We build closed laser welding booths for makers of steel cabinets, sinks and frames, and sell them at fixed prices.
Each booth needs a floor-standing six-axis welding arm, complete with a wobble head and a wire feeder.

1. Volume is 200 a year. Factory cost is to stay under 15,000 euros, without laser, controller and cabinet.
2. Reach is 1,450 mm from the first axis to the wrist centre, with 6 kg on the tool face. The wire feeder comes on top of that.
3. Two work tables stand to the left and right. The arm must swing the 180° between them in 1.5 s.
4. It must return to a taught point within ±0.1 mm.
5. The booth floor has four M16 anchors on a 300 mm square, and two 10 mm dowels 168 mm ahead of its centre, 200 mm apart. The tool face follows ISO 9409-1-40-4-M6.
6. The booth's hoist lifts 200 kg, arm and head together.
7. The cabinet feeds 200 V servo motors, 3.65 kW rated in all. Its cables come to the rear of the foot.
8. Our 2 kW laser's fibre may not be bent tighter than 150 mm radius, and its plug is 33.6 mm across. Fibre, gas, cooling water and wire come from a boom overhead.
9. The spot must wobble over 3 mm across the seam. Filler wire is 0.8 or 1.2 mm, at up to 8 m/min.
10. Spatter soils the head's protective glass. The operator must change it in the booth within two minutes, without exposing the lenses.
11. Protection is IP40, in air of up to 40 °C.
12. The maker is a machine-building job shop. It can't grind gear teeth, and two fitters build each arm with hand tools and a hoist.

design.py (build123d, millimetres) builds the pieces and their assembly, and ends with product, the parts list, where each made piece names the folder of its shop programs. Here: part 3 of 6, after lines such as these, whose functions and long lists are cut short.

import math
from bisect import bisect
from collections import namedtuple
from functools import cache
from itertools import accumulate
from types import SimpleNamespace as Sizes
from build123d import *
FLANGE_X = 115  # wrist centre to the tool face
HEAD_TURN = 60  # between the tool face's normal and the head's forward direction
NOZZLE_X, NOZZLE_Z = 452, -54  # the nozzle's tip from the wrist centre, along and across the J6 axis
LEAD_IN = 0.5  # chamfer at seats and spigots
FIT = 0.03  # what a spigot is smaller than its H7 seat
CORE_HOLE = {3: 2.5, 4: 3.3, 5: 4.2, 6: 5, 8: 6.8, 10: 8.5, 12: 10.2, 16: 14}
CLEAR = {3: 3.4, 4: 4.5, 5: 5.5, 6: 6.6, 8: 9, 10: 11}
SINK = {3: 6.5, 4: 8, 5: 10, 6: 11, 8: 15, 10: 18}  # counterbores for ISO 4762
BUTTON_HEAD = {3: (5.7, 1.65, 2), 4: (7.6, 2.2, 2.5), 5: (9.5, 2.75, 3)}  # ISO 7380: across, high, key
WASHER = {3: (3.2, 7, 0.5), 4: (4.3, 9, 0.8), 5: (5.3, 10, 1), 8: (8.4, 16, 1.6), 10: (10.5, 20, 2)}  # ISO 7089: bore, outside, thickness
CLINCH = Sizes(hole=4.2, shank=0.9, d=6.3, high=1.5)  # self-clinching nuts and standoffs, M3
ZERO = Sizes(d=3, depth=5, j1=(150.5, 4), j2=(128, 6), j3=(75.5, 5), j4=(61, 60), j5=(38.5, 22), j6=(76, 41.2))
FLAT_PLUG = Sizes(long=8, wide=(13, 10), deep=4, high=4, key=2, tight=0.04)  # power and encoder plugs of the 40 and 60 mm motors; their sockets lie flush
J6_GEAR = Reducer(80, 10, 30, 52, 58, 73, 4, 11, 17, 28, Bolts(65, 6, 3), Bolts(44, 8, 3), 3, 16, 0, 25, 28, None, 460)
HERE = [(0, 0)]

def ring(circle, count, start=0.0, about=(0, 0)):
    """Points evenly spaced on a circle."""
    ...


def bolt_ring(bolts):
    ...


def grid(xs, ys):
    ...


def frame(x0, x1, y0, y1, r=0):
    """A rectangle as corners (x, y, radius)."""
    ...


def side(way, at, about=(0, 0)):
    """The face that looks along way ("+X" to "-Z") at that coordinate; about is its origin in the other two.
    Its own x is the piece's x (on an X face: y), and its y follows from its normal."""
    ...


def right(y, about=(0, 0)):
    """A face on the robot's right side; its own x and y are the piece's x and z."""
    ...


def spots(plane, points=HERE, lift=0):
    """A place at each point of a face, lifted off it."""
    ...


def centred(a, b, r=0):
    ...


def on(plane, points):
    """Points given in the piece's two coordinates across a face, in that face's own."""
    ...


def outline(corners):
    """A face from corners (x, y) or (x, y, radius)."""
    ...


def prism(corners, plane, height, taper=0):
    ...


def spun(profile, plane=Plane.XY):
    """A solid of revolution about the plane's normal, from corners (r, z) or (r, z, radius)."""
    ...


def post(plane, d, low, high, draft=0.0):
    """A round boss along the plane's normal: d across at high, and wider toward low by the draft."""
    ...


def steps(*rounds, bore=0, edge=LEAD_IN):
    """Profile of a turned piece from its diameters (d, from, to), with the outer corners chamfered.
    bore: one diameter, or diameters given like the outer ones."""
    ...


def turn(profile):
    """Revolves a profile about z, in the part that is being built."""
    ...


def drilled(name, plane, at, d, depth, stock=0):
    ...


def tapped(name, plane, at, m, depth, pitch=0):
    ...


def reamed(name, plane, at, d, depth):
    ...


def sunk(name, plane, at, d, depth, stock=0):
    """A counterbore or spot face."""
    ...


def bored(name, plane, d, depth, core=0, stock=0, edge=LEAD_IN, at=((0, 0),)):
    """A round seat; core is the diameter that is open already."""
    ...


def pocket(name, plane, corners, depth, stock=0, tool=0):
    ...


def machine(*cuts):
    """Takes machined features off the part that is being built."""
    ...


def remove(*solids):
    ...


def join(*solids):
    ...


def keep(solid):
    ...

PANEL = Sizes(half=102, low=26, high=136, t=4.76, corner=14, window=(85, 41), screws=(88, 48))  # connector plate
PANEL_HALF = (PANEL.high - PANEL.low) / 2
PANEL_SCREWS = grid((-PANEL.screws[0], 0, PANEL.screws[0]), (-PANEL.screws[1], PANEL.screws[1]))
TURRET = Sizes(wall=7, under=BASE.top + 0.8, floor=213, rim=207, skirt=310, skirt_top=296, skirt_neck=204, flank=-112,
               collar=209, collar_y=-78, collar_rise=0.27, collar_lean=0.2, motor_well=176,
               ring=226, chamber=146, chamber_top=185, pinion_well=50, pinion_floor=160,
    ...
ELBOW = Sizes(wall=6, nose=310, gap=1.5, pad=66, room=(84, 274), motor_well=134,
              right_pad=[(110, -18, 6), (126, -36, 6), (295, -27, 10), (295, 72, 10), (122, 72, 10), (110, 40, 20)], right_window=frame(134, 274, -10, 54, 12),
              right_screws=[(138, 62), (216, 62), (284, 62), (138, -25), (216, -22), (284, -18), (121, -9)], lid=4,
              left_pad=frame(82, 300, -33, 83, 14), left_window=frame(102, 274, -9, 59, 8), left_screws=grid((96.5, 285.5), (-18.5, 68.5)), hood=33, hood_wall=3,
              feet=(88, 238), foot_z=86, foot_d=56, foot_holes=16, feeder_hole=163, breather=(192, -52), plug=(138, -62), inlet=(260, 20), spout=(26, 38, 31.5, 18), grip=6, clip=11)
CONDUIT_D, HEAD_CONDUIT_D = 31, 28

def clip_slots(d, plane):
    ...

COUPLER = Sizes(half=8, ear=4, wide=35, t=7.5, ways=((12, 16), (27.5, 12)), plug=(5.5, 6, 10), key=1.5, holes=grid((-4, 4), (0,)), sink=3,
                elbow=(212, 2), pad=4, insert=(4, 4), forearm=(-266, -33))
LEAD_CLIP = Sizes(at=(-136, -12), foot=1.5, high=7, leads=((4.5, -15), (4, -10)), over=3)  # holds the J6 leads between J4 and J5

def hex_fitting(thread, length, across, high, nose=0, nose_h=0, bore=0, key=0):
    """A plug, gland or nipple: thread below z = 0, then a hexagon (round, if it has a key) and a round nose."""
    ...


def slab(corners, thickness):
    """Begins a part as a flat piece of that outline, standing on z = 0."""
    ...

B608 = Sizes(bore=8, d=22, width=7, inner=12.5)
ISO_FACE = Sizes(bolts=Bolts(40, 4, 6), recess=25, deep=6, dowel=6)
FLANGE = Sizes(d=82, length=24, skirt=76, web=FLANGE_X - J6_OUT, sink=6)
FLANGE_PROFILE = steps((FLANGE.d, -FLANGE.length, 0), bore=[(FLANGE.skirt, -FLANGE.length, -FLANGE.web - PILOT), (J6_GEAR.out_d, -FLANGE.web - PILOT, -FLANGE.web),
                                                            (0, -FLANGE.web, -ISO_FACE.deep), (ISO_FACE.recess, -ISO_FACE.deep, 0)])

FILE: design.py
FLANGE_CUTS = [tapped("tool threads", Plane.XY, bolt_ring(ISO_FACE.bolts), 6, FLANGE.web + 2),
               reamed("tool dowel hole", Plane.XY, [(ISO_FACE.bolts.circle / 2, 0)], ISO_FACE.dowel, 6.5),
               sunk("counterbores", Plane.XY, bolt_ring(J6_GEAR.out), 6, FLANGE.sink),
               drilled("bolt holes", Plane.XY, bolt_ring(J6_GEAR.out), CLEAR[3], FLANGE.web + 1),
               reamed("J6 dowel hole", Plane.XY, [(-J6_GEAR.out.circle / 2, 0)], J6_GEAR.dowel, FLANGE.web + 1)]
FLANGE_ZERO = bored("J6 zero hole", right(-FLANGE.d / 2, (0, -FLANGE.web / 2)), ZERO.d, ZERO.depth + 1, edge=0.3)


def make_tool_flange():
    with BuildPart() as part:
        turn(FLANGE_PROFILE)
        machine(*FLANGE_CUTS, FLANGE_ZERO)
    return part.part


# ---------------------------------------------------------------- connector plate and battery board
# Two MIL-DTL-5015 receptacles of different shells, so that the cabinet's cables can't be swapped; pitch is that of the flange's holes.
Shell = namedtuple("Shell", "at hole back shell flange pitch m")
POWER_SHELL, SIGNAL_SHELL = SHELLS = Shell((-52, 0), 63, 61.9, 63.5, 69.9, 55.6, 4), Shell((26, 0), 42, 41.3, 44.5, 50.8, 39.7, 3)
# The battery stands outside the plate under a cover of its own, away from all live parts.
BATTERY = Sizes(at=(78, 0), half=(20, 29), screws=grid((-14, 14), (-24, 24)), holder=grid((0,), (-8.5, 8.5)), stand=10, t=1.6,
                cover=(23, 42, 29), wall=2, ears=grid((-10,), (-47, 47)), ear=(10, 4), lead=(66, 34.5), lead_d=6)
EARTH = Sizes(at=(-8, -22), washer=0.5, lug=0.8, outside=(26, -35))
DRAIN = Sizes(at=(-7, 33), m=14, stud=12, across=17, high=10, hose=8, elbow=10, mouth=22)
PANEL_SHAPE = [(-PANEL.half, -PANEL_HALF, PANEL.corner), (PANEL.half, -PANEL_HALF, PANEL.corner), (PANEL.half, PANEL_HALF, 4), (-PANEL.half, PANEL_HALF, 4)]
PANEL_HOLES = [(*s.at, s.hole) for s in SHELLS] + [(*p, CLEAR[5]) for p in PANEL_SCREWS] + [(*BATTERY.lead, BATTERY.lead_d)]


def shell_screws(s):
    return ring(s.pitch * 2**0.5, 4, 45, s.at)


BATTERY_SCREWS, BATTERY_EARS = ([(BATTERY.at[0] + u, BATTERY.at[1] + v) for u, v in points] for points in (BATTERY.screws, BATTERY.ears))
PANEL_TOP = side("+Z", PANEL.t)
PANEL_CUTS = [*[tapped("connector threads", PANEL_TOP, shell_screws(s), s.m, PANEL.t + 2) for s in SHELLS],
              tapped("earth and battery cover threads", PANEL_TOP, [EARTH.at, *BATTERY_EARS], 4, PANEL.t + 2), tapped("outer earth thread", PANEL_TOP, [EARTH.outside], 5, PANEL.t + 2),
              tapped("drain thread", PANEL_TOP, [DRAIN.at], DRAIN.m, PANEL.t + 3, 1.5), drilled("standoff holes", PANEL_TOP, BATTERY_SCREWS, CLINCH.hole, PANEL.t + 1)]


def make_connector_plate():
    with BuildPart() as part:
        slab(PANEL_SHAPE, PANEL.t)
        remove(*[post(Plane((x, y, 0)), d, -1, PANEL.t + 1) for x, y, d in PANEL_HOLES])
        machine(*PANEL_CUTS)
    return part.part


@cache
def connector(s):
    with BuildPart() as part:
        slab(centred(s.flange / 2, s.flange / 2, 4), 3)
        turn(steps((s.back, -14, 0), (s.shell, 0, 21), bore=[(0, -14, 8), (s.shell - 5, 8, 21)]))
        join(prism(frame(s.shell / 2 - 4.5, s.shell / 2 - 2, -1.5, 1.5), Plane.XY.offset(8), 12))  # key
        remove(*[post(Plane(at), CLEAR[s.m], -1, 4) for at in spots(Plane.XY, ring(s.pitch * 2**0.5, 4, 45))])
    return part.part


def make_battery_cover():
    (a, b, high), wall, (ear, ear_t) = BATTERY.cover, BATTERY.wall, BATTERY.ear
    with BuildPart() as part:
        slab(centred(a, b, 3), high)
        fillet(part.faces().sort_by(Axis.Z)[-1].edges(), wall)
        join(*[prism(frame(x - ear / 2, x + ear / 2, y / 2, y + math.copysign(ear / 2, y), 4), Plane.XY, ear_t) for x, y in BATTERY.ears])
        remove(prism(centred(a - wall, b - wall, 1), Plane.XY, high - wall), *[post(Plane(at), CLEAR[4], -1, ear_t + 1) for at in spots(Plane.XY, BATTERY.ears)])
    return part.part


def drain_union():
    """Takes the drain hose inside the plate, and the drain plug outside."""
    with BuildPart() as part:
        add(hex_fitting(DRAIN.m, DRAIN.stud, DRAIN.across, DRAIN.high, bore=DRAIN.hose))
        remove(post(Plane.XY, 10, 1, DRAIN.high + 1))
    return part.part


def drain_elbow():
    """A push-in elbow, M10x1; its mouth points to +x."""
    mouth = side("+X", 0, (0, DRAIN.elbow))
    with BuildPart() as part:
        turn(steps((10, -8, 0), (16, 0, 18), bore=[(6, -8, 13), (0, 13, 18)], edge=0.4))
        join(post(mouth, 14, 4, DRAIN.mouth))
        remove(post(mouth, DRAIN.hose, 0, DRAIN.mouth + 1))
    return part.part


def turret_gland():
    """A split gland; the plugs of both J2 leads pass its thread's hole."""
    with BuildPart() as part:
        add(hex_fitting(TURRET.gland_m, 10, 36, 6, 34, 12))
        remove(*[post(Plane((x, 0, 0)), d, -11, 19) for d, x in J2_LEADS])
    return part.part


def lead_clip():
    c = LEAD_CLIP
    with BuildPart() as part:
        slab(frame(-4, 4, -20, 4, 1), c.foot)
        join(prism(frame(-4, 4, -20, -6, 1), Plane.XY, c.high))
        remove(post(Plane.XY, CLEAR[3], -1, c.foot + 1), *[post(side("+X", 0, (y, c.over)), d, -5, 5) for d, y in c.leads])
    return part.part


def coupler_mouth(k):
    return side("+X", COUPLER.half, (COUPLER.ways[k][0], COUPLER.t / 2))


def lead_plug_shape(k, tight=0.0):
    """One corner is cut off as a key."""
    a, b = (COUPLER.ways[k][1] + tight) / 2, (COUPLER.plug[0] + tight) / 2
    return [(-a, -b, 1), (a, -b, 1), (a, b - COUPLER.key), (a - COUPLER.key, b), (-a, b, 1)]


@cache
def lead_coupler():
    """A power and an encoder socket in one housing; their leads are crimped in from behind."""
    c = COUPLER
    with BuildPart() as part:
        slab(frame(-c.half, c.half, -c.ear, c.wide, 1), c.t)
        remove(*[prism(lead_plug_shape(k), coupler_mouth(k).offset(-c.plug[1]), c.plug[1] + 1) for k in (0, 1)])
        machine(sunk("counterbores", side("+Z", c.t), c.holes, 6, c.sink), drilled("screw holes", side("+Z", c.t), c.holes, CLEAR[3], c.t + 1))
    return part.part


@cache
def lead_plug(k):
    _, deep, high = COUPLER.plug
    with BuildPart() as part:
        add(prism(lead_plug_shape(k, FLAT_PLUG.tight), Plane.XY.offset(-deep), deep + high))
    return part.part


def earth_lug():
    """A ring terminal; its barrel points to +z."""
    with BuildPart() as part:
        slab(frame(-4, 4, -4, 8, 3.9), EARTH.lug)
        join(post(side("+Z", 0, (0, 6.2)), 4.4, 0, 8))
        remove(post(Plane.XY, WASHER[4][0], 0, EARTH.lug))
    return part.part


def board(half, holes, t):
    with BuildPart() as part:
        with BuildSketch():
            Rectangle(2 * half[0], 2 * half[1])
            with Locations(*holes):
                Circle(1.6, mode=Mode.SUBTRACT)
        extrude(amount=t)
    return part.part


def make_battery_board():
    """Keeps the six absolute encoders counting while the power is off; its capacitor bridges ten minutes of a cell change."""
    return board(BATTERY.half, BATTERY.screws + BATTERY.holder, BATTERY.t)


OUTLET = Sizes(reach=46, bend=34, d=36, bore=28, nut=44, flange=4)


TRUNKS = ((11, -6), (9, 6))  # power and signal: diameter, and place above the conduit's middle
J2_LEADS = ((9, 6), (6, -7))  # power and signal: diameter, and place ahead of the gland's middle


def spout_grommet():
    """Grips both trunks at the elbow and shuts the spout."""
    with BuildPart() as part:
        turn(steps((ELBOW.spout[2] + 0.8, 0, ELBOW.grip)))
        remove(*[post(side("+Z", 0, (0, up)), d, 0, ELBOW.grip) for d, up in TRUNKS])
    return part.part


@cache
def conduit_elbow():
    """A flanged 90 degree fitting; its mouth points to +x."""
    o = OUTLET
    start, mouth = Plane.XY.offset(o.reach - o.bend), side("+X", o.bend, (0, o.reach))
    with BuildPart() as part:
        turn(steps((TURRET.outlet_boss - 2, 0, o.flange), (o.d, o.flange, o.reach - o.bend), bore=o.bore, edge=0))
        join(Solid.revolve(Face(Wire.make_circle(o.d / 2, start), [Wire.make_circle(o.bore / 2, start)]), 90, Axis((o.bend, 0, o.reach - o.bend), (0, 1, 0))))
        join(spun(steps((o.nut, 0, 8), (o.d + 3, 8, 18), (o.nut, 18, 26), bore=CONDUIT_D + 0.5, edge=1.5), mouth))
        remove(*[post(Plane(at), CLEAR[4], -1, o.flange + 1) for at in spots(Plane.XY, TURRET.outlet_screws)])
    return part.part


# ---------------------------------------------------------------- welding head
# The head's frame: the nozzle's tip is the origin, z runs up the beam
HEAD_IN_WRIST = Pos(NOZZLE_X, 0, NOZZLE_Z) * Rot(0, -HEAD_TURN, 0)
ADAPTER = Sizes(d=FLANGE.d, t=12, screws=grid((-28, 28), (-14, 14)), dowels=grid((-31, 31), (0,)), dowel=5)
ADAPTER_PROFILE = steps((ISO_FACE.recess - FIT, -5, 0), (ADAPTER.d, 0, ADAPTER.t))
ADAPTER_TOP = side("+Z", ADAPTER.t)
ADAPTER_CUTS = [sunk("counterbores", ADAPTER_TOP, bolt_ring(ISO_FACE.bolts), SINK[6], 6.5), drilled("bolt holes", ADAPTER_TOP, bolt_ring(ISO_FACE.bolts), CLEAR[6], ADAPTER.t + 1),
                reamed("dowel hole", ADAPTER_TOP, [(ISO_FACE.bolts.circle / 2, 0)], ISO_FACE.dowel, ADAPTER.t + 1), tapped("bracket threads", ADAPTER_TOP, ADAPTER.screws, 6, ADAPTER.t + 2),
                reamed("bracket dowel holes", ADAPTER_TOP, ADAPTER.dowels, ADAPTER.dowel, 6)]


def make_head_adapter():
    with BuildPart() as part:
        turn(ADAPTER_PROFILE)
        machine(*ADAPTER_CUTS)
    return part.part


BACK = Sizes(x=-42, t=18, half=30, low=200, high=312, bracket=(282, 302), screws=grid((-18, 18), (222, 252)), water=(-33, 236), dowels=(-15, 15), dowel=5,
             pins=grid((-19, 19), (213,)), pin=4)
BACK_DOWEL_Z = sum(BACK.bracket) / 2


def in_wrist(x, z):
    """A point of the head's middle plane, along and across the J6 axis."""
    p = (HEAD_IN_WRIST * Pos(x, 0, z)).position
    return p.X, p.Z


# The bracket is drawn lying on its side: x along the J6 axis from the wrist centre, y across it, z its width.
BRACKET = Sizes(width=48, foot=FLANGE_X + ADAPTER.t, grip=12, eyes=[(158, -8), (150, 8)])
BRACKET_SHAPE = [(BRACKET.foot, -38), (150, -36, 6), (174, -12, 6), in_wrist(BACK.x, BACK.bracket[0] - 10), in_wrist(BACK.x, BACK.high), (BRACKET.foot + 8, 52, 6), (BRACKET.foot, 40)]
BRACKET_SEAT = side("+X", BRACKET.foot + BRACKET.grip, (0, BRACKET.width / 2))
BRACKET_NOSE = [Plane((*in_wrist(BACK.x, z), BRACKET.width / 2), z_dir=(*ring(2, 1, HEAD_TURN)[0], 0)) for z in BACK.bracket]
BRACKET_CUTS = [drilled("eyes for the hose ties", side("+Z", BRACKET.width), BRACKET.eyes, 7, BRACKET.width + 1),
                sunk("counterbores", BRACKET_SEAT, ADAPTER.screws, SINK[6], 0, 60), drilled("bolt holes", BRACKET_SEAT, ADAPTER.screws, CLEAR[6], BRACKET.grip + 1)]
BRACKET_DOWELS = Plane((*in_wrist(BACK.x, BACK_DOWEL_Z), BRACKET.width / 2), (0, 0, 1), BRACKET_NOSE[0].z_dir)
BRACKET_THREADS = [*(tapped("head thread", face, HERE, 6, 14) for face in BRACKET_NOSE),
                   bored("dowel holes", BRACKET_DOWELS, BACK.dowel, 9, edge=0.3, at=grid(BACK.dowels, (0,))),
                   bored("foot dowel holes", side("-X", BRACKET.foot, (0, BRACKET.width / 2)), ADAPTER.dowel, 8, edge=0.3, at=ADAPTER.dowels)]


def make_head_bracket():
    with BuildPart() as part:
        slab(BRACKET_SHAPE, BRACKET.width)
        machine(*BRACKET_CUTS, *BRACKET_THREADS)
    return part.part


# The back plate is drawn lying on its back: x across the head, y up the beam.
BACK_SHAPE = frame(-BACK.half, BACK.half, BACK.low, BACK.high, 3)
BACK_CUTS = [sunk("bracket counterbores", side("+Z", BACK.t), grid((0,), BACK.bracket), SINK[6], 7), drilled("bracket holes", side("+Z", BACK.t), grid((0,), BACK.bracket), CLEAR[6], BACK.t + 1),
             drilled("body holes", side("+Z", BACK.t), BACK.screws, CLEAR[5], BACK.t + 1),
             reamed("body dowel holes", side("+Z", BACK.t), BACK.pins, BACK.pin, 6.5),
             reamed("dowel holes", side("-Z", 0), on(side("-Z", 0), grid(BACK.dowels, (BACK_DOWEL_Z,))), BACK.dowel, 9)]
BACK_PORTS = [side(way + "X", int(way + "1") * BACK.half, (BACK.water[1], BACK.water[0] - BACK.x)) for way in "-+"]
# Push-in elbows: the thread and its length, the clear bore, the body, the mouth's height and the hose.
# At 1.5 L/min the water's 6 x 4 hose takes 0.17 bar a metre: 2.1 bar to the cabinet and back, of a chiller's 4.
Fitting = namedtuple("Fitting", "m stud bore d high axis hose")
GAS, WATER = Fitting(5, 4, 2.5, 9, 12, 6.5, 4), Fitting(8, 6, 4.5, 12, 15, 8.5, 6)
BACK_WATER = [tapped("water port", face, HERE, WATER.m, 9, 1) for face in BACK_PORTS] + [drilled("water way", face, HERE, WATER.m - 1, BACK.half + 1) for face in BACK_PORTS]


def make_head_back_plate():
    with BuildPart() as part:
        slab(BACK_SHAPE, BACK.t)
        machine(*BACK_CUTS, *BACK_WATER)
    return part.part


# The body stands on its foot, z = 0 at HEAD.low. The collimated beam comes down at (fibre, side). The first scanner, whose shaft lies across the head,
# turns it backward; the second, which stands upright, turns it to the right, and the splitter sends it down the nozzle. The first moves the spot
# across the wire and the second along it, 3.8 mm for each degree of the beam; their offsets centre it in the jet.
HEAD = Sizes(half=25, deep=24, low=206, high=264, front=79, side=40, fibre=53, beam=239, way=18.5, splitter=32, splitter_z=228, key=3, screw_z=246,
             galvo_bore=25, galvo_screws=grid((-16, 16), (-16, 16)), plugs=(0, 26, 53), stack=grid((-10, 10), (-21, 21)), cover=6.35, cover_low=225,
             cover_screws=grid((-12, 12), (255,)), stay_screws=grid((40, 66), (222, 256)))
HEAD_H, HEAD_BEAM, HEAD_LEFT_Y = HEAD.high - HEAD.low, HEAD.beam - HEAD.low, HEAD.side + HEAD.half
HEAD_SHAPE = [(-HEAD.deep, -HEAD.half, 2), (HEAD.deep, -HEAD.half, 2), (HEAD.deep, HEAD.side - HEAD.half, 6.4), (HEAD.front, HEAD.side - HEAD.half, 2),
              (HEAD.front, HEAD_LEFT_Y, 1), (-HEAD.deep, HEAD_LEFT_Y, 2)]
HEAD_TOP, HEAD_FOOT = side("+Z", HEAD_H), side("-Z", 0)
HEAD_FRONT, HEAD_REAR, HEAD_LEFT = side("+X", HEAD.front, (HEAD.side, -HEAD.low)), side("-X", -HEAD.deep), side("+Y", HEAD_LEFT_Y)
SPLITTER_SCREW = right(-HEAD.half, (0, HEAD.screw_z - HEAD.low))
SPLITTER_KEY = side("-X", -HEAD.deep, (0, HEAD.splitter_z + HEAD.key - HEAD.low))
WAY_PLUG = side("+Y", HEAD_LEFT_Y, (0, HEAD_BEAM))
GALVO_SEATS = [right(HEAD.side - HEAD.half, (HEAD.fibre, HEAD_BEAM)), side("+Z", HEAD_H, (0, HEAD.side))]
PURGE_PORTS = on(HEAD_FOOT, grid(HEAD.plugs, (HEAD.side,)))


def on_body(face, points):
    """Points that are given with the head's z, on an upright face of the body."""
    return on(face, [(u, z - HEAD.low) for u, z in points])


HEAD_CUTS = [
    *[cut for seat in GALVO_SEATS for cut in (drilled("scanner bore", seat, HERE, HEAD.galvo_bore, 36), tapped("scanner threads", seat, HEAD.galvo_screws, 3, 8))],
    drilled("beam way", HEAD_FRONT, [(0, HEAD.beam)], HEAD.way, HEAD.front), tapped("cover threads", HEAD_FRONT, HEAD.cover_screws, 3, 6),
    drilled("cross way", WAY_PLUG, HERE, HEAD.way, HEAD_LEFT_Y), tapped("cross way's plug", WAY_PLUG, HERE, 20, 9.5, 1.5),
    tapped("stay threads", HEAD_LEFT, on_body(HEAD_LEFT, HEAD.stay_screws), 5, 11),
    tapped("back plate threads", HEAD_REAR, on_body(HEAD_REAR, BACK.screws), 5, 10), reamed("back plate dowel holes", HEAD_REAR, on_body(HEAD_REAR, BACK.pins), BACK.pin, 6),
    reamed("beam splitter's key", SPLITTER_KEY, HERE, HEAD.key, HEAD.deep - HEAD.splitter / 2 + 1),
    bored("beam splitter seat", HEAD_TOP, HEAD.splitter, HEAD.high - HEAD.splitter_z, edge=0), tapped("camera thread", HEAD_TOP, HERE, 34, 10, 1.5),
    tapped("collimator thread", HEAD_TOP, [(HEAD.fibre, HEAD.side)], 24, 10.5, 1.5), drilled("beam inlet", HEAD_TOP, [(HEAD.fibre, HEAD.side)], 18, 21),
    drilled("beam exit", HEAD_FOOT, HERE, 24, HEAD.splitter_z - HEAD.low + 1), tapped("stack threads", HEAD_FOOT, HEAD.stack, 4, 8),
    tapped("purge ports", HEAD_FOOT, PURGE_PORTS, 5, 7), drilled("purge ways", HEAD_FOOT, PURGE_PORTS, CORE_HOLE[5], HEAD_BEAM - HEAD.way / 2 + 1),
    tapped("beam splitter's set screw", SPLITTER_SCREW, HERE, 4, HEAD.half - HEAD.splitter / 2 + 2),
]


def make_head_body():
    with BuildPart() as part:
        slab(HEAD_SHAPE, HEAD_H)
        machine(*HEAD_CUTS)
    return part.part


MIRROR_COVER = frame(-HEAD.half + 1, HEAD.half - 1, HEAD.cover_low, HEAD.high - 1, 2)
MIRROR_COVER_CUTS = [sunk("counterbores", side("+Z", HEAD.cover), HEAD.cover_screws, SINK[3], 3.2), drilled("screw holes", side("+Z", HEAD.cover), HEAD.cover_screws, CLEAR[3], HEAD.cover + 1)]


def make_mirror_cover():
    with BuildPart() as part:
        slab(MIRROR_COVER, HEAD.cover)
        machine(*MIRROR_COVER_CUTS)
    return part.part

# A spring-energised PTFE seal sits tight in the drawer, on the glass. It stands 0.3 higher when free, and a ramp in the slot's mouth presses it down.
# A second glass is glued in under the lens, and covers it while the drawer is out.
WINDOW = Sizes(low=172, slot=15, half=17, back=-18, lens=30, lens_t=8, lens_h=10, fixed=26, fixed_t=2, fixed_h=4, clear=22, glass=28, glass_t=3, glass_h=4.4, seal=23.5, bar=5, grip=28, screw_y=21, screw_z=8)
RAMP = Sizes(long=2, angle=30, corner=1)
HOUSING_H = HEAD.low - WINDOW.low
HOUSING_SHAPE = centred(HEAD.deep, HEAD.half, 2)
HOUSING_FRONT = side("+X", HEAD.deep, (0, WINDOW.screw_z))
HOUSING_CUTS = [bored("lens seat", side("+Z", HOUSING_H), WINDOW.lens, WINDOW.lens_h),
                bored("fixed glass seat", side("+Z", HOUSING_H - WINDOW.lens_h), WINDOW.fixed, WINDOW.fixed_h, edge=0), drilled("stack holes", side("+Z", HOUSING_H), HEAD.stack, CLEAR[4], HOUSING_H + 1),
                pocket("drawer slot", side("-Z", 0), frame(WINDOW.back, HEAD.deep + 8, -WINDOW.half, WINDOW.half, 5), WINDOW.slot),
                bored("beam way", side("-Z", WINDOW.slot), WINDOW.clear, HOUSING_H - WINDOW.lens_h - WINDOW.slot + 1),
                tapped("drawer threads", HOUSING_FRONT, grid((-WINDOW.screw_y, WINDOW.screw_y), (0,)), 3, 7)]
RAMP_SHAPE = frame(-WINDOW.half, WINDOW.half, -5, WINDOW.slot, RAMP.corner)


def make_window_housing():
    with BuildPart() as part:
        slab(HOUSING_SHAPE, HOUSING_H)
        machine(*HOUSING_CUTS)
        remove(prism(RAMP_SHAPE, side("+X", HEAD.deep - RAMP.long), RAMP.long + 1, -RAMP.angle))
    return part.part


DRAWER_H, DRAWER_PLAY = WINDOW.slot - 0.2, 0.2
DRAWER_SHAPE = [(WINDOW.back + 1, DRAWER_PLAY - WINDOW.half, 5), (HEAD.deep - 10, DRAWER_PLAY - WINDOW.half, 3), (HEAD.deep - 7, 3 - WINDOW.half, 3), (HEAD.deep, 3 - WINDOW.half, 2.4),
                (HEAD.deep, -WINDOW.grip), (HEAD.deep + WINDOW.bar, -WINDOW.grip, 1.5)]
DRAWER_SHAPE += [(c[0], -c[1], *c[2:]) for c in DRAWER_SHAPE[::-1]]
DRAWER_CUTS = [bored("window seat", side("+Z", DRAWER_H), WINDOW.glass + 0.1, WINDOW.glass_h, edge=0), drilled("beam way", side("+Z", DRAWER_H), HERE, WINDOW.clear, DRAWER_H + 1),
               drilled("screw holes", HOUSING_FRONT.offset(WINDOW.bar), grid((-WINDOW.screw_y, WINDOW.screw_y), (0,)), CLEAR[3], WINDOW.bar + 1)]


def window_seal():
    """As fitted; its lip is rounded both ways."""
    high = WINDOW.slot - DRAWER_H + WINDOW.glass_h - WINDOW.glass_t
    inner, outer = WINDOW.seal / 2, WINDOW.glass / 2 + 0.1
    with BuildPart() as part:
        turn([(inner, 0), (outer, 0), (outer, high, 0.9), (inner, high, 0.9)])
    return part.part


def make_window_drawer():
    """The ends of its bar stand out beside the housing, for finger and thumb."""
    with BuildPart() as part:
        slab(DRAWER_SHAPE, DRAWER_H)
        machine(*DRAWER_CUTS)
    return part.part


COLLAR = Sizes(t=14, half=27, front=33, thread=26, sink=4.5, gas_z=10, screws=grid((-12, 12), (0,)))  # the two screws in its front take an air knife
COLLAR_SHAPE = frame(-HEAD.deep, COLLAR.front, -COLLAR.half, COLLAR.half, 3)
GAS_PORT, COLLAR_FRONT = side("-Y", -COLLAR.half, (0, COLLAR.gas_z)), side("+X", COLLAR.front, (0, COLLAR.t / 2))
COLLAR_CUTS = [tapped("nozzle thread", side("-Z", 0), HERE, COLLAR.thread, COLLAR.t + 3, 1.5), sunk("counterbores", side("-Z", 0), HEAD.stack, SINK[4], COLLAR.sink),
               drilled("stack holes", side("-Z", 0), HEAD.stack, CLEAR[4], COLLAR.t + 1), tapped("gas port", GAS_PORT, HERE, 5, COLLAR.half - COLLAR.thread / 2 + 3),
               tapped("front threads", COLLAR_FRONT, COLLAR.screws, 3, 8)]


def make_nozzle_collar():
    with BuildPart() as part:
        slab(COLLAR_SHAPE, COLLAR.t)
        machine(*COLLAR_CUTS)
    return part.part


NOZZLE = Sizes(d=32, top=WINDOW.low - COLLAR.t, cone=88, tip=45, tip_d=17, end_d=8, thread=8.5, relief=2.65, bore=20, throat=12, jet=5.5, tip_bore=8)
STEM = Sizes(d=28, flange=2, end=98, travel=10, step=2, tick=(0.5, 0.2), slit=3.3, slit_end=110)
TUBE_TOP = NOZZLE.top - STEM.flange - STEM.travel
STEM_PROFILE = steps((STEM.d - FIT, STEM.end, NOZZLE.top - STEM.flange), (NOZZLE.d, NOZZLE.top - STEM.flange, NOZZLE.top), (COLLAR.thread - 2.2, NOZZLE.top, NOZZLE.top + NOZZLE.relief),
                     (COLLAR.thread, NOZZLE.top + NOZZLE.relief, NOZZLE.top + NOZZLE.thread), bore=NOZZLE.bore, edge=0.4)
STEM_TICKS = [frame((STEM.d - FIT) / 2 - STEM.tick[1], STEM.d, z - STEM.tick[0] / 2, z + STEM.tick[0] / 2) for z in range(TUBE_TOP - STEM.travel, TUBE_TOP + STEM.travel, STEM.step)]
TUBE_SOCKET = [(STEM.d / 2 + LEAD_IN, TUBE_TOP), (STEM.d / 2, TUBE_TOP - LEAD_IN), (STEM.d / 2, STEM.end - STEM.travel), (NOZZLE.bore / 2, STEM.end - STEM.travel)]
NOZZLE_PROFILE = [(NOZZLE.tip_d / 2, NOZZLE.tip), (NOZZLE.d / 2 - FIT / 2, NOZZLE.cone), (NOZZLE.d / 2 - FIT / 2, TUBE_TOP), *TUBE_SOCKET,
                  (NOZZLE.throat / 2 - 0.5, NOZZLE.cone - 2.7), (NOZZLE.throat / 2 - 0.5, NOZZLE.tip + 11), (NOZZLE.throat / 2, NOZZLE.tip + 11), (NOZZLE.throat / 2, NOZZLE.tip)]
TUBE_WALL = side("+Y", NOZZLE.d / 2)
TUBE_SLIT = pocket("slit", TUBE_WALL, on(TUBE_WALL, frame(-STEM.slit / 2, STEM.slit / 2, STEM.slit_end, TUBE_TOP + 4, 1.6)), 3)
TIP_PROFILE = [(NOZZLE.end_d / 2, 0), (NOZZLE.tip_d / 2, NOZZLE.tip - 8), (NOZZLE.tip_d / 2, NOZZLE.tip), (NOZZLE.throat / 2 - 0.8, NOZZLE.tip), (NOZZLE.throat / 2 - 0.8, NOZZLE.tip + 2),
               (NOZZLE.throat / 2, NOZZLE.tip + 2), (NOZZLE.throat / 2, NOZZLE.tip + 7.4), (NOZZLE.throat / 2 - 0.6, NOZZLE.tip + 8),
               (NOZZLE.tip_bore / 2, NOZZLE.tip + 8), (NOZZLE.tip_bore / 2, 20), (NOZZLE.jet / 2, 19.25), (NOZZLE.jet / 2, 0)]


def make_nozzle_tube():
    with BuildPart() as part:
        turn(NOZZLE_PROFILE)
        machine(TUBE_SLIT)
    return part.part


def make_nozzle_stem():
    with BuildPart() as part:
        turn(STEM_PROFILE)
        remove(*[spun(tick) for tick in STEM_TICKS])
    return part.part


def make_nozzle_tip():
    with BuildPart() as part:
        turn(TIP_PROFILE)
    return part.part


def stub(m, length=8):
    """The threaded stub under z = 0 of a turned piece, with its relief: diameters for steps()."""
    return (m, -length, -2.65), (m - 2.2, -2.65, 0)


CAMERA_RING = Sizes(d=38, high=20, thread=34, lens=26)
CAMERA_RING_PROFILE = steps(*stub(CAMERA_RING.thread), (CAMERA_RING.d, 0, CAMERA_RING.high), bore=CAMERA_RING.lens)
COLLIMATOR = Sizes(across=44, d=47.6, high=53, thread=24, socket=30, nose=12, lens=26, lens_z=4, lens_t=5, principal=1.7, focus=50, squeezed=2, clear=17)
COLLIMATOR_PROFILE = steps(*stub(COLLIMATOR.thread), (COLLIMATOR.d, 0, COLLIMATOR.high),
                           bore=[(COLLIMATOR.clear, -8, COLLIMATOR.lens_z), (COLLIMATOR.lens, COLLIMATOR.lens_z, COLLIMATOR.high - 14), (COLLIMATOR.socket - 1.5, COLLIMATOR.high - 14, COLLIMATOR.high - 10), (COLLIMATOR.socket, COLLIMATOR.high - 10, COLLIMATOR.high)], edge=0.4)
SPACER_Z = COLLIMATOR.lens_z + COLLIMATOR.lens_t + COLLIMATOR.squeezed
LENS_SPACER_PROFILE = steps((COLLIMATOR.lens - 0.2, 0, COLLIMATOR.high - COLLIMATOR.nose - SPACER_Z), bore=20, edge=0.3)
FIBRE_END = COLLIMATOR.lens_z + COLLIMATOR.lens_t - COLLIMATOR.principal + COLLIMATOR.focus - COLLIMATOR.high  # above the housing's top
OCTAGON = ring(COLLIMATOR.across / math.cos(math.pi / 8), 8, 22.5)


def make_camera_ring():
    with BuildPart() as part:
        turn(CAMERA_RING_PROFILE)
    return part.part


def make_collimator_housing():
    with BuildPart() as part:
        turn(COLLIMATOR_PROFILE)
        keep(prism(OCTAGON, Plane.XY.offset(-10), 70))
    return part.part


def make_lens_spacer():
    """The fibre socket presses it on the collimating lens's O-ring."""
    with BuildPart() as part:
        turn(LENS_SPACER_PROFILE)
    return part.part


@cache
def camera():
    with BuildPart() as part:
        turn(steps((32, 0, 9), bore=[(25.4, 0, 6), (0, 6, 9)]))
        extrude(Plane.XY.offset(9) * outline(centred(23, 23, 4)), 48, dir=(0, 0, 1))
        chamfer(part.faces().sort_by(Axis.Z)[-1].edges(), 1.5)
    return part.part


@cache
def scanner():
    """Galvanometer with its mirror, which stands in the beam at 45 degrees."""
    with BuildPart() as part:
        slab(centred(20, 20, 3), 7)
        turn(steps((8, -14, -6), (HEAD.galvo_bore - 0.3, -6, 0), (36, 0, 47), edge=1))
        join(Rot(0, 0, 45) * prism(centred(10, 1), Plane.XY.offset(-34), 21))
        remove(*[post(Plane(at), CLEAR[3], -1, 8) for at in spots(Plane.XY, HEAD.galvo_screws)])
    return part.part


@cache
def beam_splitter():
    """A dichroic mirror in its sleeve: it turns the laser down and lets the camera look through. The ground slot in its foot sits on a dowel."""
    high, beam = HEAD.high - 8 - HEAD.splitter_z, HEAD.beam - HEAD.splitter_z
    with BuildPart() as part:
        turn(steps((HEAD.splitter - 0.1, 0, high), bore=26))
        remove(post(side("+Y", 0, (0, beam)), 18, 0, 20), prism(frame(-HEAD.splitter, 0, -HEAD.key / 2, HEAD.key / 2), Plane.XY, 2 * HEAD.key))
        join(post(Plane((0, 0, beam), z_dir=(0, -1, 1)), 50, 0, 2) & post(Plane.XY, 28, 0.5, high))
    return part.part


@cache
def elbow_fitting(f):
    """Its mouth points to +x."""
    mouth = side("+X", 0, (0, f.axis))
    with BuildPart() as part:
        turn(steps((f.m, -f.stud, 0), (f.d, 0, f.high), bore=[(f.bore, -f.stud, f.axis + 1.5), (0, f.axis + 1.5, f.high)], edge=0.4))
        join(post(mouth, f.hose + 4, f.bore / 2 + 0.5, 19))
        remove(post(mouth, f.hose + 0.1, 0, 20))
    return part.part


LENS_LENGTH = 36
FIBRE = Sizes(socket=22, plug=52, d=33.6, top=8, inlet=(-4, 8), nipple=8, outlet=(237, 45))  # outlet: its angle round the plug, and downward
# The fibre may be bent to R150, and can lie beside the conduit's axis. The head's conduit is a chain of ball links that lock at R160.5, in a smooth jacket, and the boot's bell mouth follows it.
FIBRE_BEND, FIBRE_D = 150, 7
LINK_BEND = FIBRE_BEND + (HEAD_CONDUIT_D - FIBRE_D) / 2
BOOT = Sizes(floor=8, end=46, clip=53, flare=60, high=88, x=-7, socket=42, d=38, play=0.5, wall=3, bore=35, slit=8, lug=(-12, 23, -44), screws=grid((-3, 15), (-10, -34)), insert=(5, 6))
BOOT_ROWS = [(0, -3, 70), (BOOT.floor, -3, 68), (51, BOOT.x, BOOT.socket), (58, BOOT.x, BOOT.socket), (74, BOOT.x, BOOT.d), (BOOT.high, BOOT.x, BOOT.d)]  # z, x, across
BOOT_HOLES = [(-20, -15, 5.5), (-25, 10, 7.5), (5, -25, 5.5), (-5, -25, 5.5), (-26, 0, 5.5)]  # for gas, water, the camera and the two scanners
BOOT_Z = HEAD.high + COLLIMATOR.high + FIBRE.socket + FIBRE.plug
BOOT_LUG, BOOT_CLIP = side("+Y", HEAD.half), Plane((BOOT.x, 0, BOOT.clip))
FIBRE_OUTLET = Plane(Pos(0, 0, -6) * Rot(0, 0, FIBRE.outlet[0]) * Pos(FIBRE.d / 2 - 4, 0) * Rot(0, 90 + FIBRE.outlet[1], 0) * Pos(0, 0, FIBRE.nipple + 8))  # from the boot's foot


def fibre_plug():
    """The cooling water passes it first: in by the nipple on its back, and out by the one in its side."""
    foot = FIBRE.socket + FIBRE.plug
    with BuildPart() as part:
        turn(steps((15.5, FIBRE_END, 9), (16, 9, FIBRE.socket), (FIBRE.d, FIBRE.socket, foot + FIBRE.top), edge=1))
        join(post(side("+Z", foot + FIBRE.top, FIBRE.inlet), WATER.hose, -1, FIBRE.nipple), Pos(0, 0, foot) * post(FIBRE_OUTLET, WATER.hose, -FIBRE.nipple - 8, 0))
    return part.part


def bell_mouth():
    """The conduit's socket, and the flare that the conduit lies on at its tightest bend."""
    r, bend = (HEAD_CONDUIT_D + BOOT.play) / 2, LINK_BEND - HEAD_CONDUIT_D / 2
    angle = math.asin((BOOT.high - BOOT.flare) / bend)
    knee, top = BOOT.flare + bend * math.tan(angle / 2), BOOT.high + 5
    return spun([(0, BOOT.end - 1), (r, BOOT.end - 1), (r, knee, bend), (r + (top - knee) * math.tan(angle), top), (0, top)], side("+Z", 0, (BOOT.x, 0)))


def make_conduit_boot():
    """Anchors the conduit to the stay, clear of the fibre plug. The fibre is laid in through the slit in its back."""
    with BuildPart() as part:
        for rows, wall, mode in ((BOOT_ROWS, 0, Mode.ADD), ([BOOT_ROWS[1], (BOOT.end, BOOT.x, BOOT.socket)], BOOT.wall, Mode.SUBTRACT)):
            for z, x, d in rows:
                with BuildSketch(Plane.XY.offset(z)):
                    with Locations((x, 0)):
                        Circle(d / 2 - wall)
            loft(ruled=True, mode=mode)
        back, front, low = BOOT.lug
        join(prism(frame(back, front, HEAD.half - 13, HEAD.half, 2), Plane.XY.offset(low), -low))
        remove(bell_mouth(), post(Plane.XY, BOOT.bore, low, BOOT.floor), *[post(Plane((x, y, 0)), d, 0, BOOT.floor) for x, y, d in BOOT_HOLES[:-1]])
        remove(prism(frame(-50, BOOT.x, -BOOT.slit / 2, BOOT.slit / 2), Plane.XY, BOOT.high), *clip_slots(HEAD_CONDUIT_D, BOOT_CLIP))
        remove(*[post(Plane(at), BOOT.insert[0], -BOOT.insert[1], 0) for at in spots(BOOT_LUG, on(BOOT_LUG, BOOT.screws))])
    return part.part


# The stay leads the conduit's pull from the boot into the head's body
STAY = Sizes(t=6.35, back=34, front=76, low=214)
LINER = Sizes(d=4, clip=(47, 290), out=12, half=5, foot=1.5)  # a clip on the stay takes the liner's pull off the guide tube
STAY_SHAPE = frame(STAY.back, STAY.front, STAY.low, BOOT_Z - 1, 4)
STAY_BOOT_SCREWS = [(HEAD.fibre + x, BOOT_Z + z) for x, z in BOOT.screws]
STAY_CUTS = [drilled("body holes", side("+Z", STAY.t), HEAD.stay_screws, CLEAR[5], STAY.t + 1), drilled("boot holes", side("+Z", STAY.t), STAY_BOOT_SCREWS, CLEAR[4], STAY.t + 1),
             tapped("liner clip thread", side("+Z", STAY.t), [LINER.clip], 4, STAY.t + 2)]


def liner_clip():
    """A rubber-lined P-clip; the liner runs along its y."""
    eye = right(0, (LINER.out, LINER.d))
    with BuildPart() as part:
        slab(frame(-LINER.half, LINER.out, -LINER.half, LINER.half), LINER.foot)
        join(post(eye, 2 * LINER.d, -LINER.half, LINER.half))
        remove(post(eye, LINER.d, -LINER.half, LINER.half), post(Plane.XY, CLEAR[4], 0, LINER.foot))
    return part.part


def make_conduit_stay():
    with BuildPart() as part:
        slab(STAY_SHAPE, STAY.t)
        machine(*STAY_CUTS)
    return part.part


# The wire guide: a clamp on the nozzle, a slide with a slot, and a bent tube. The slide lies in a channel of the clamp, and can't swing about its screw.
CLAMP = Sizes(z=114, t=13, ring=22, ear=-32, ear_half=8, slit=3.3, screw=-25, nose=55, lug=(1, 15), floor=5, pin=40, channel=(29, 51), play=0.1)
CLAMP_SHAPE = [(CLAMP.ear, -CLAMP.ear_half, 2), (-20, -CLAMP.ear_half - 1, 3), (-12, -CLAMP.ring, 10), (CLAMP.ring, -CLAMP.ring, 18), (CLAMP.ring, CLAMP.lug[0], 3), (CLAMP.nose, CLAMP.lug[0], 1),
               (CLAMP.nose, CLAMP.lug[1], 2), (CLAMP.ring - 4, CLAMP.lug[1] + 1, 5), (10, CLAMP.ring, 10), (-12, CLAMP.ring, 10), (-20, CLAMP.ear_half + 1, 3), (CLAMP.ear, CLAMP.ear_half, 2)]
CLAMP_SEAT = side("-Y", 1 - CLAMP.ear_half, (CLAMP.screw - 1, CLAMP.t / 2))
CLAMP_CUTS = [bored("nozzle bore", side("-Z", 0), NOZZLE.d, CLAMP.t + 1),
              pocket("slit", side("-Z", 0), frame(CLAMP.ear - 4, -10, -CLAMP.slit / 2, CLAMP.slit / 2, 1.6), CLAMP.t + 0.5),
              sunk("screw seat", CLAMP_SEAT, HERE, SINK[4], 0, 4), drilled("screw hole", CLAMP_SEAT, HERE, CLEAR[4], CLAMP.ear_half - 2),
              tapped("clamp thread", CLAMP_SEAT, HERE, 4, 2 * CLAMP.ear_half + 2),
              pocket("channel", right(CLAMP.floor), frame(CLAMP.channel[0] - CLAMP.play, CLAMP.channel[1] + CLAMP.play, -6, CLAMP.t + 6, 4), 0, CLAMP.floor - CLAMP.lug[0] + 0.5),
              tapped("slide thread", right(CLAMP.floor, (CLAMP.pin, CLAMP.t / 2)), HERE, 4, 12.5)]


def make_guide_clamp():
    with BuildPart() as part:
        slab(CLAMP_SHAPE, CLAMP.t)
        machine(*CLAMP_CUTS)
    return part.part


GUIDE = Sizes(t=10, d=4, bore=1.6, top=(61, 90), lean=15, straight=56, bend=28, radius=40, run=14, thread=6, hold=22, slot=(106, 128), tip=14)
GUIDE_WAY = Vector(*ring(2, 1, -90 - GUIDE.lean)[0])
SLIDE_SHAPE = [(CLAMP.channel[0], 134, 3), (CLAMP.channel[0], 84, 3), (40, 68, 3), (63, 62, 2), (66, 73, 2), (CLAMP.channel[1], 78, 3), (CLAMP.channel[1], 134, 3)]
GUIDE_HOLD = Vector(*GUIDE.top) + GUIDE_WAY * GUIDE.hold
SLIDE_CUTS = [pocket("slot", side("+Z", GUIDE.t), frame(CLAMP.pin - 2.3, CLAMP.pin + 2.3, *GUIDE.slot, 2.2), GUIDE.t + 0.5),
              tapped("set screw", side("+Z", GUIDE.t), [tuple(GUIDE_HOLD)[:2]], 3, 5)]
SLIDE_BORE = drilled("guide hole", Plane(GUIDE_HOLD - GUIDE_WAY * 8 + Vector(0, 0, GUIDE.t / 2), z_dir=-GUIDE_WAY), HERE, GUIDE.d + 0.1, 16)


def make_guide_slide():
    with BuildPart() as part:
        slab(SLIDE_SHAPE, GUIDE.t)
        machine(*SLIDE_CUTS, SLIDE_BORE)
    return part.part


def guide_path():
    with BuildLine() as line:
        down = Line(GUIDE.top, Vector(*GUIDE.top) + GUIDE_WAY * GUIDE.straight)
        bend = JernArc(down @ 1, GUIDE_WAY, GUIDE.radius, -GUIDE.bend)
        Line(bend @ 1, bend @ 1 + (bend % 1) * GUIDE.run)
    return line.wire()


def make_guide_tube():
    path = guide_path()
    with BuildPart() as part:
        with BuildSketch(Plane(path @ 0, z_dir=path % 0)):
            Circle(GUIDE.d / 2)
            Circle(GUIDE.bore / 2, mode=Mode.SUBTRACT)
        sweep(path=path)
    return part.part


@cache
def tube_end(d, length, bore):
    """The coupling or the tip that screws over an end of the guide tube."""
    with BuildPart() as part:
        turn(steps((d, -GUIDE.thread + 1, length), bore=[(GUIDE.d, -GUIDE.thread + 1, 0), (bore, 0, length)], edge=0.3))
    return part.part


# ---------------------------------------------------------------- wire feeder
SHEET, BRACKET_T = 1.52, 3.04
SPACER = Sizes(half=(18, 28), t=14)
SHELF = Sizes(z=ELBOW.foot_z + SPACER.t, back=14, y0=-88, y1=50, top=130, screws=grid((-80, -20, 40), (122,)))
CASE = Sizes(back=5, front=259, floor=SHELF.z + BRACKET_T, half=89, neck=85.5, eaves=240, ridge=292, lip=126, lip_gap=4, slit=0.6, lid_low=104,
             lid_screws=grid((24, 240), (116,)), conduit=(-14, 252), conduit_d=(41, 35), guide_d=10.5)  # the fibre's plug passes the conduit's holes
TAB = Sizes(reach=15.5, y=(3, 86), shoulder=CASE.ridge - 3.2, screws=(28, 68), lid_screw=48)  # each gable's top is folded in, and screwed to the lid
# The conduit glides through both gables. When the wrist asks for more, a collar on it takes a slider forward against a spring that lies round the conduit:
# pull and spring share one axis, so nothing cocks the slider on its rods. When the wrist gives conduit back, the collar leaves the slider by the rear bush.
RETRACT = Sizes(rods=grid((18,), (240, 270)), rod=12, play=0.1, bush=(14, 15), block=10, inset=4, slider=41, wall=2.5, ring=34.5, ring_t=4, bore=29, collar=(34, 14), barb=3.4, slit=3, seat=4)
RETRACT_X = (CASE.back + RETRACT.inset, CASE.front - RETRACT.inset - RETRACT.block)  # the rear faces of the two blocks
TAB_X = [x + RETRACT.block / 2 for x in RETRACT_X]
DISPLAY = Sizes(at=(26, 187), half=(62, 39), window=(47, 28), t=5, glass=(51, 31, 3), screws=grid((-55, 55), (-32, 32)), stand=14, board=(59, 36))
WIRE = Sizes(y=-60, z=208)
FEED = Sizes(x=132, module=1, pinion=24, gear=36, spread=24, face=-44, t=12, half=76, top=250, gear_w=8, roll=30, hub=22, length=18, play=0.3, bush=12, axle=8,
             washer=(25, 1.5), shim=2, pivot=(9, 240), rod=(60, -49), bolts=(-56, 56), motor=42, motor_bolts=ring(35, 4, 45), motor_l=104)
ROLL_Z = WIRE.z - FEED.roll / 2
FEED_MOTOR_Z = ROLL_Z - math.sqrt((FEED.module * (FEED.pinion + FEED.gear) / 2) ** 2 - FEED.spread**2)
PRESS_Z = WIRE.z + B608.d / 2
FEET_SCREWS = grid(ELBOW.feet, (-ELBOW.foot_holes, ELBOW.foot_holes))
BLOCK_SCREWS = [(FEED.x + x, FEED.face + FEED.t / 2) for x in FEED.bolts]
SLOPE = math.degrees(math.atan2(CASE.ridge - CASE.eaves, CASE.half))
ROOF = Plane((0, 0, CASE.ridge), (1, 0, 0), (0, -math.sin(math.radians(SLOPE)), math.cos(math.radians(SLOPE)))).offset(SHEET)
KNOBS = [(FEED.x + way * FEED.rod[0], ROOF.to_local_coords(Vector(0, FEED.rod[1], CASE.ridge + FEED.rod[1] * math.tan(math.radians(SLOPE)) + SHEET / math.cos(math.radians(SLOPE)))).Y) for way in (-1, 1)]
KNOB = Sizes(d=18, z=260, high=30, knurl=10, sleeve=24, hole=27, flange=(17, 30), screws=[(0, -25), (0, 25)], rod=65)
SADDLES = [(x, -14) for x in (72, 206)]
SADDLE_SCREWS = [(x + u, y) for x, y in SADDLES for u in (-22, 22)]
COLLAR_SCREWS = [(x + u, y + v) for x, y in KNOBS for u, v in KNOB.screws]


def floor_holes():
    """Holes that the shelf and the case's floor share: (x, y, d)."""
    return [(*p, CLEAR[6]) for p in FEET_SCREWS] + [(*p, CLEAR[5]) for p in BLOCK_SCREWS] + [(ELBOW.feeder_hole, 0, 12)]


def bent(inner, t):
    """The section of a bent strip from the corners of its inner face, turning left; the inner radius is t."""
    ways = [(Vector(b) - Vector(a)).normalized() for a, b in zip(inner, inner[1:])]
    outs = [Vector(w.Y, -w.X) for w in ways]
    shift = [outs[0], *((a + b) / (1 + a.dot(b)) for a, b in zip(outs, outs[1:])), outs[-1]]
    last = len(inner) - 1
    outer = [(*tuple(Vector(p) + s * t)[:2], 2 * t * (0 < k < last)) for k, (p, s) in enumerate(zip(inner, shift))]
    return outer + [(*p, t * (0 < k < last)) for k, p in enumerate(inner)][::-1]


FEEDER_LEADS = ((4, 2.5), (3.5, -2.5))  # diameter, and place ahead of the cable hole's middle


def lead_grommet(wall):
    """Split, with a bore for each of the feeder's two leads; it snaps into a 12 mm hole."""
    with BuildPart() as part:
        turn(steps((14, -1.5, 0), (12, 0, wall), (16, wall, wall + 1.5), edge=0.4))
        remove(*[post(Plane((x, 0, 0)), d, -2, wall + 2) for d, x in FEEDER_LEADS])
    return part.part


SPACER_SHAPE = centred(*SPACER.half, 4)
SPACER_CUTS = [drilled("bolt holes", side("+Z", SPACER.t), grid((0,), (-ELBOW.foot_holes, ELBOW.foot_holes)), CLEAR[6], SPACER.t + 1)]


@cache
def make_feeder_spacer():
    with BuildPart() as part:
        slab(SPACER_SHAPE, SPACER.t)
        machine(*SPACER_CUTS)
    return part.part


SHELF_LINE = [(SHELF.back, CASE.floor), (CASE.front, CASE.floor), (CASE.front, SHELF.top)]


def make_feeder_shelf():
    with BuildPart() as part:
        add(prism(bent(SHELF_LINE, BRACKET_T), Plane.XZ.offset(-SHELF.y1), SHELF.y1 - SHELF.y0))
        remove(*[post(side("+Z", SHELF.z, (x, y)), d, -1, BRACKET_T + 1) for x, y, d in floor_holes()])
        remove(*[post(side("+X", CASE.front, at), CLEAR[3], -1, BRACKET_T + 1) for at in SHELF.screws])
    return part.part


CASE_INSIDE = CASE.floor + SHEET
TAB_Z = CASE.ridge - SHEET
CASE_LINE = [(CASE.back + TAB.reach, TAB_Z), (CASE.back + SHEET, TAB_Z), (CASE.back + SHEET, CASE_INSIDE),
             (CASE.front - SHEET, CASE_INSIDE), (CASE.front - SHEET, TAB_Z), (CASE.front - TAB.reach, TAB_Z)]
LIP_LINE = [(SHEET - CASE.half, CASE.lip), (SHEET - CASE.half, CASE_INSIDE), (CASE.half - SHEET, CASE_INSIDE), (CASE.half - SHEET, CASE.lip)]
GABLE = [(0.4 - CASE.half, CASE.floor - 1), (CASE.half - 0.4, CASE.floor - 1), (CASE.half - 0.4, TAB.shoulder),
         ((TAB.shoulder + 0.4 - CASE.ridge) / math.tan(math.radians(SLOPE)), TAB.shoulder, 2), (0.4 - CASE.half, CASE.eaves - 0.4, 2)]
GABLE_HOLES = [[(*CASE.conduit, d), (WIRE.y, WIRE.z, CASE.guide_d)] for d in CASE.conduit_d]  # rear and front
DISPLAY_SCREWS = [(DISPLAY.at[0] + u, DISPLAY.at[1] + v) for u, v in DISPLAY.screws]
DISPLAY_WINDOW = [(DISPLAY.at[0] + u, DISPLAY.at[1] + v, r) for u, v, r in centred(*DISPLAY.window, 2)]
CASE_FRONT = side("+X", CASE.front)
CASE_LIPS = [side("+Y", CASE.half), right(-CASE.half)]
CASE_CUTS = [drilled("holes for clinch nuts and standoffs", face, points, CLINCH.hole, SHEET + 1)
             for face, points in [(CASE_FRONT, SHELF.screws + DISPLAY_SCREWS), *((lip, on(lip, CASE.lid_screws)) for lip in CASE_LIPS)]]
CASE_CUTS += [drilled("tab holes", side("+Z", CASE.ridge), grid(TAB_X, (*TAB.screws, TAB.lid_screw)), CLEAR[4], SHEET + 1)]


def make_feeder_case():
    """Floor, two gables with their tabs and two low lips, folded from one blank. A narrow slit parts each lip's bend from the gable's."""
    end = CASE.lip_gap - CASE.slit
    with BuildPart() as part:
        add(prism(bent(CASE_LINE, SHEET), Plane.XZ.offset(-CASE.half), 2 * CASE.half))
        keep(prism(GABLE, Plane.YZ, CASE.front + 1) + prism(frame(*TAB.y, TAB.shoulder - 1, CASE.ridge + 1), Plane.YZ, CASE.front + 1))
        remove(*[prism(frame(CASE.back + end, CASE.front - end, way * CASE.neck, way * (CASE.half + 1)), side("+Z", CASE.floor - 1), 8) for way in (-1, 1)])
        add(prism(bent(LIP_LINE, SHEET), Plane.YZ.offset(CASE.back + CASE.lip_gap), CASE.front - CASE.back - 2 * CASE.lip_gap))
        remove(*[post(side("+X", x, (y, z)), d, -2 * SHEET, 2 * SHEET) for x, holes in zip((CASE.back, CASE.front), GABLE_HOLES) for y, z, d in holes])
        remove(prism(DISPLAY_WINDOW, CASE_FRONT.offset(-SHEET - 1), SHEET + 2))
        remove(*[post(side("+Z", CASE.floor, (x, y)), d, -1, SHEET + 1) for x, y, d in floor_holes()])
        machine(*CASE_CUTS)
    return part.part


LID_LINE = [(CASE.half, CASE.lid_low), (CASE.half, CASE.ridge), (0, CASE.ridge), (-CASE.half, CASE.eaves), (-CASE.half, CASE.lid_low)]
LID_CUTS = [drilled("holes for clinch nuts", ROOF, COLLAR_SCREWS + SADDLE_SCREWS, CLINCH.hole, SHEET + 1)]
LID_TOP_HOLES = [(*p, CLEAR[4]) for p in grid(TAB_X, (TAB.lid_screw,))] + [(*p, BUTTON_HEAD[4][0] + 0.9) for p in grid(TAB_X, TAB.screws)]


def make_feeder_lid():
    with BuildPart() as part:
        add(prism(bent(LID_LINE, SHEET), Plane.YZ.offset(CASE.back), CASE.front - CASE.back))
        remove(*[post(Plane(at), KNOB.hole, -SHEET - 1, 1) for at in spots(ROOF, KNOBS)])
        remove(*[post(right(0, at), CLEAR[3], -CASE.half - 3, CASE.half + 3) for at in CASE.lid_screws])
        remove(*[post(Plane((x, y, CASE.ridge)), d, -1, SHEET + 1) for x, y, d in LID_TOP_HOLES])
        machine(*LID_CUTS)
    return part.part


def conduit_glide(hole, bore):
    """A slit bush: it is opened round the conduit and snapped into a gable."""
    with BuildPart() as part:
        turn(steps((hole + 0.8, -RETRACT.barb, -SHEET), (hole, -SHEET, 0), (hole + 4, 0, 3), (hole, 3, 16), bore=bore, edge=0.4))
        remove(spun([(0, 12), (bore / 2, 12), (bore / 2 + 1.5, 16), (0, 16)]), prism(frame(0, hole, -RETRACT.slit / 2, RETRACT.slit / 2), Plane.XY.offset(-5), 22))
    return part.part


def conduit_collar():
    """Two halves, shut in a groove of the conduit; it bears with z = 0."""
    (d, long), r = RETRACT.collar, HEAD_CONDUIT_D / 2
    with BuildPart() as part:
        turn([(r, -long), (r + 0.5, -long), (d / 2, -long / 2), (d / 2, -2), (d / 2 - 1, 0), (r, 0)])
    return part.part


# The rod blocks and the slider are drawn lying on their backs: x to the robot's left, y up, z forward.
(ROD_Y, ROD_LOW), (_, ROD_HIGH) = RETRACT.rods
ROD_BLOCK_SHAPE = [(ROD_Y - 11, ROD_LOW - 11, 6), (ROD_Y + 11, ROD_LOW - 11, 6), (ROD_Y + 11, TAB_Z - 16, 6.4), (TAB.screws[1] + 8, TAB_Z - 16, 3), (TAB.screws[1] + 8, TAB_Z), (ROD_Y - 11, TAB_Z)]
ROD_BLOCK_CUTS = [reamed("rod seats", side("+Z", RETRACT.block), RETRACT.rods, RETRACT.rod, RETRACT.block + 1)]
ROD_BLOCK_THREADS = tapped("tab threads", side("+Y", TAB_Z, (0, RETRACT.block / 2)), grid((*TAB.screws, TAB.lid_screw), (0,)), 4, 10.5)
SLIDER_X = RETRACT_X[0] + RETRACT.block
# The spring pulls with 5 N at rest and with 10 N at the stop. The conduit inside it is as taut as it is pressed, and keeps it from buckling.
RETRACT_SPRING = Sizes(wire=1.2, d=33.6, coils=22, free=405, fitted=CASE.front - SHEET - RETRACT.seat - SLIDER_X - RETRACT.ring_t)
RETRACT_TRAVEL = RETRACT_X[1] - SLIDER_X - RETRACT.slider


@cache
def make_rod_block():
    with BuildPart() as part:
        slab(ROD_BLOCK_SHAPE, RETRACT.block)
        machine(*ROD_BLOCK_CUTS, ROD_BLOCK_THREADS)
    return part.part


def make_conduit_slider():
    """The fibre is laid in through the slit in its ring. Its four bushes are bonded in while they sit on the rods, and so stand parallel."""
    s, (y, z) = RETRACT, CASE.conduit
    r = s.bush[0] / 2 + s.wall
    with BuildPart() as part:
        slab(frame(ROD_Y - r, ROD_Y + r, ROD_LOW - r, ROD_HIGH + r, r - 1), s.slider)
        join(prism(frame(y, ROD_Y, z - 14, z + 14), Plane.XY, s.ring_t), post(Plane((y, z, 0)), s.ring, 0, s.ring_t))
        remove(post(Plane((y, z, 0)), s.bore, 0, s.ring_t), prism(frame(y - s.ring, y, z - BOOT.slit / 2, z + BOOT.slit / 2), Plane.XY, s.ring_t))
        remove(*[post(Plane(at), s.bush[0] + 0.2, 0, s.slider) for at in spots(Plane.XY, s.rods)])
    return part.part


def make_spring_seat():
    """Bears on the front gable, round the barb of the conduit's bush. It is slit for the fibre, and a nose keys it in the bush's slit."""
    s, barb = RETRACT, CASE.conduit_d[1] + 1.2
    recess, nose = s.barb - SHEET + 0.3, s.slit / 2 - 0.2
    with BuildPart() as part:
        turn(steps((barb + 4, 0, s.seat), bore=[(barb, 0, recess), (s.bore, recess, s.seat)], edge=0.3))
        join(prism(frame(-barb / 2 - 1, -s.bore / 2 - 0.5, -nose, nose), Plane.XY, recess))
        remove(prism(frame(0, barb, -BOOT.slit / 2, BOOT.slit / 2), Plane.XY, s.seat))
    return part.part


def make_retractor_spring():
    s = RETRACT_SPRING
    with BuildPart() as part:
        turn(frame(s.d / 2 - s.wire, s.d / 2, 0, s.fitted))
    return part.part


@cache
def make_knob_collar():
    """Lies on the lid's slope; its sleeve stands plumb."""
    plumb = Plane((0, 0, 0), z_dir=(0, math.sin(math.radians(SLOPE)), math.cos(math.radians(SLOPE))))
    with BuildPart() as part:
        slab(centred(*KNOB.flange, 8), 2.5)
        join(post(plumb, KNOB.sleeve, -10, 17) & prism(centred(30, 30), Plane.XY.offset(1), 40))
        remove(post(plumb, KNOB.d + 1.5, -12, 20), *[post(Plane(at), CLEAR[3], -1, 3) for at in spots(Plane.XY, KNOB.screws)])
    return part.part


@cache
def saddle():
    with BuildPart() as part:
        slab(centred(28, 8, 4), 3)
        join(prism([(-15, 3), (15, 3), (15, 13, 5), (-15, 13, 5)], Plane.XZ.offset(-6), 12) - prism(frame(-11, 11, 4, 10, 2), Plane.XZ.offset(-7), 14))
        remove(*[post(Plane((x, 0, 0)), CLEAR[3], -1, 4) for x in (-22, 22)])
    return part.part


BEZEL_SHAPE = centred(*DISPLAY.half, 4)
BEZEL_CUTS = [pocket("glass rebate", side("-Z", 0), centred(DISPLAY.glass[0] + 0.2, DISPLAY.glass[1] + 0.2, 3.2), DISPLAY.glass[2] + 0.1),
              pocket("window", side("-Z", 0), centred(*DISPLAY.window, 3.2), DISPLAY.t + 0.5), drilled("screw holes", side("-Z", 0), DISPLAY.screws, CLEAR[3], DISPLAY.t + 1)]


def make_display_bezel():
    with BuildPart() as part:
        slab(BEZEL_SHAPE, DISPLAY.t)
        machine(*BEZEL_CUTS)
    return part.part


GLASS_SHAPE = centred(*DISPLAY.glass[:2], 3.5)


def make_display_glass():
    with BuildPart() as part:
        slab(GLASS_SHAPE, DISPLAY.glass[2])
    return part.part


def make_feeder_board():
    """Drives the feed motor forward and back at a set speed; it carries the display and six lamps."""
    return board(DISPLAY.board, DISPLAY.screws, BATTERY.t)


# The drive plate is drawn lying on its back: x along the wire from the motor's axis, y up, z toward the rolls.
BLOCK = Sizes(half=11, low=192, high=224, deep=24, screws=grid((-6, 6), (197,)), thread=8)
DRIVE_SHAPE = [(-FEED.half + 10, CASE_INSIDE), (FEED.half - 10, CASE_INSIDE), (FEED.half - 10, 170, 8), (FEED.half - 2, 185, 8), (FEED.half - 2, BLOCK.high, 4), (24, FEED.top, 8)]
DRIVE_SHAPE += [(-c[0], *c[1:]) for c in DRIVE_SHAPE[:1:-1]]
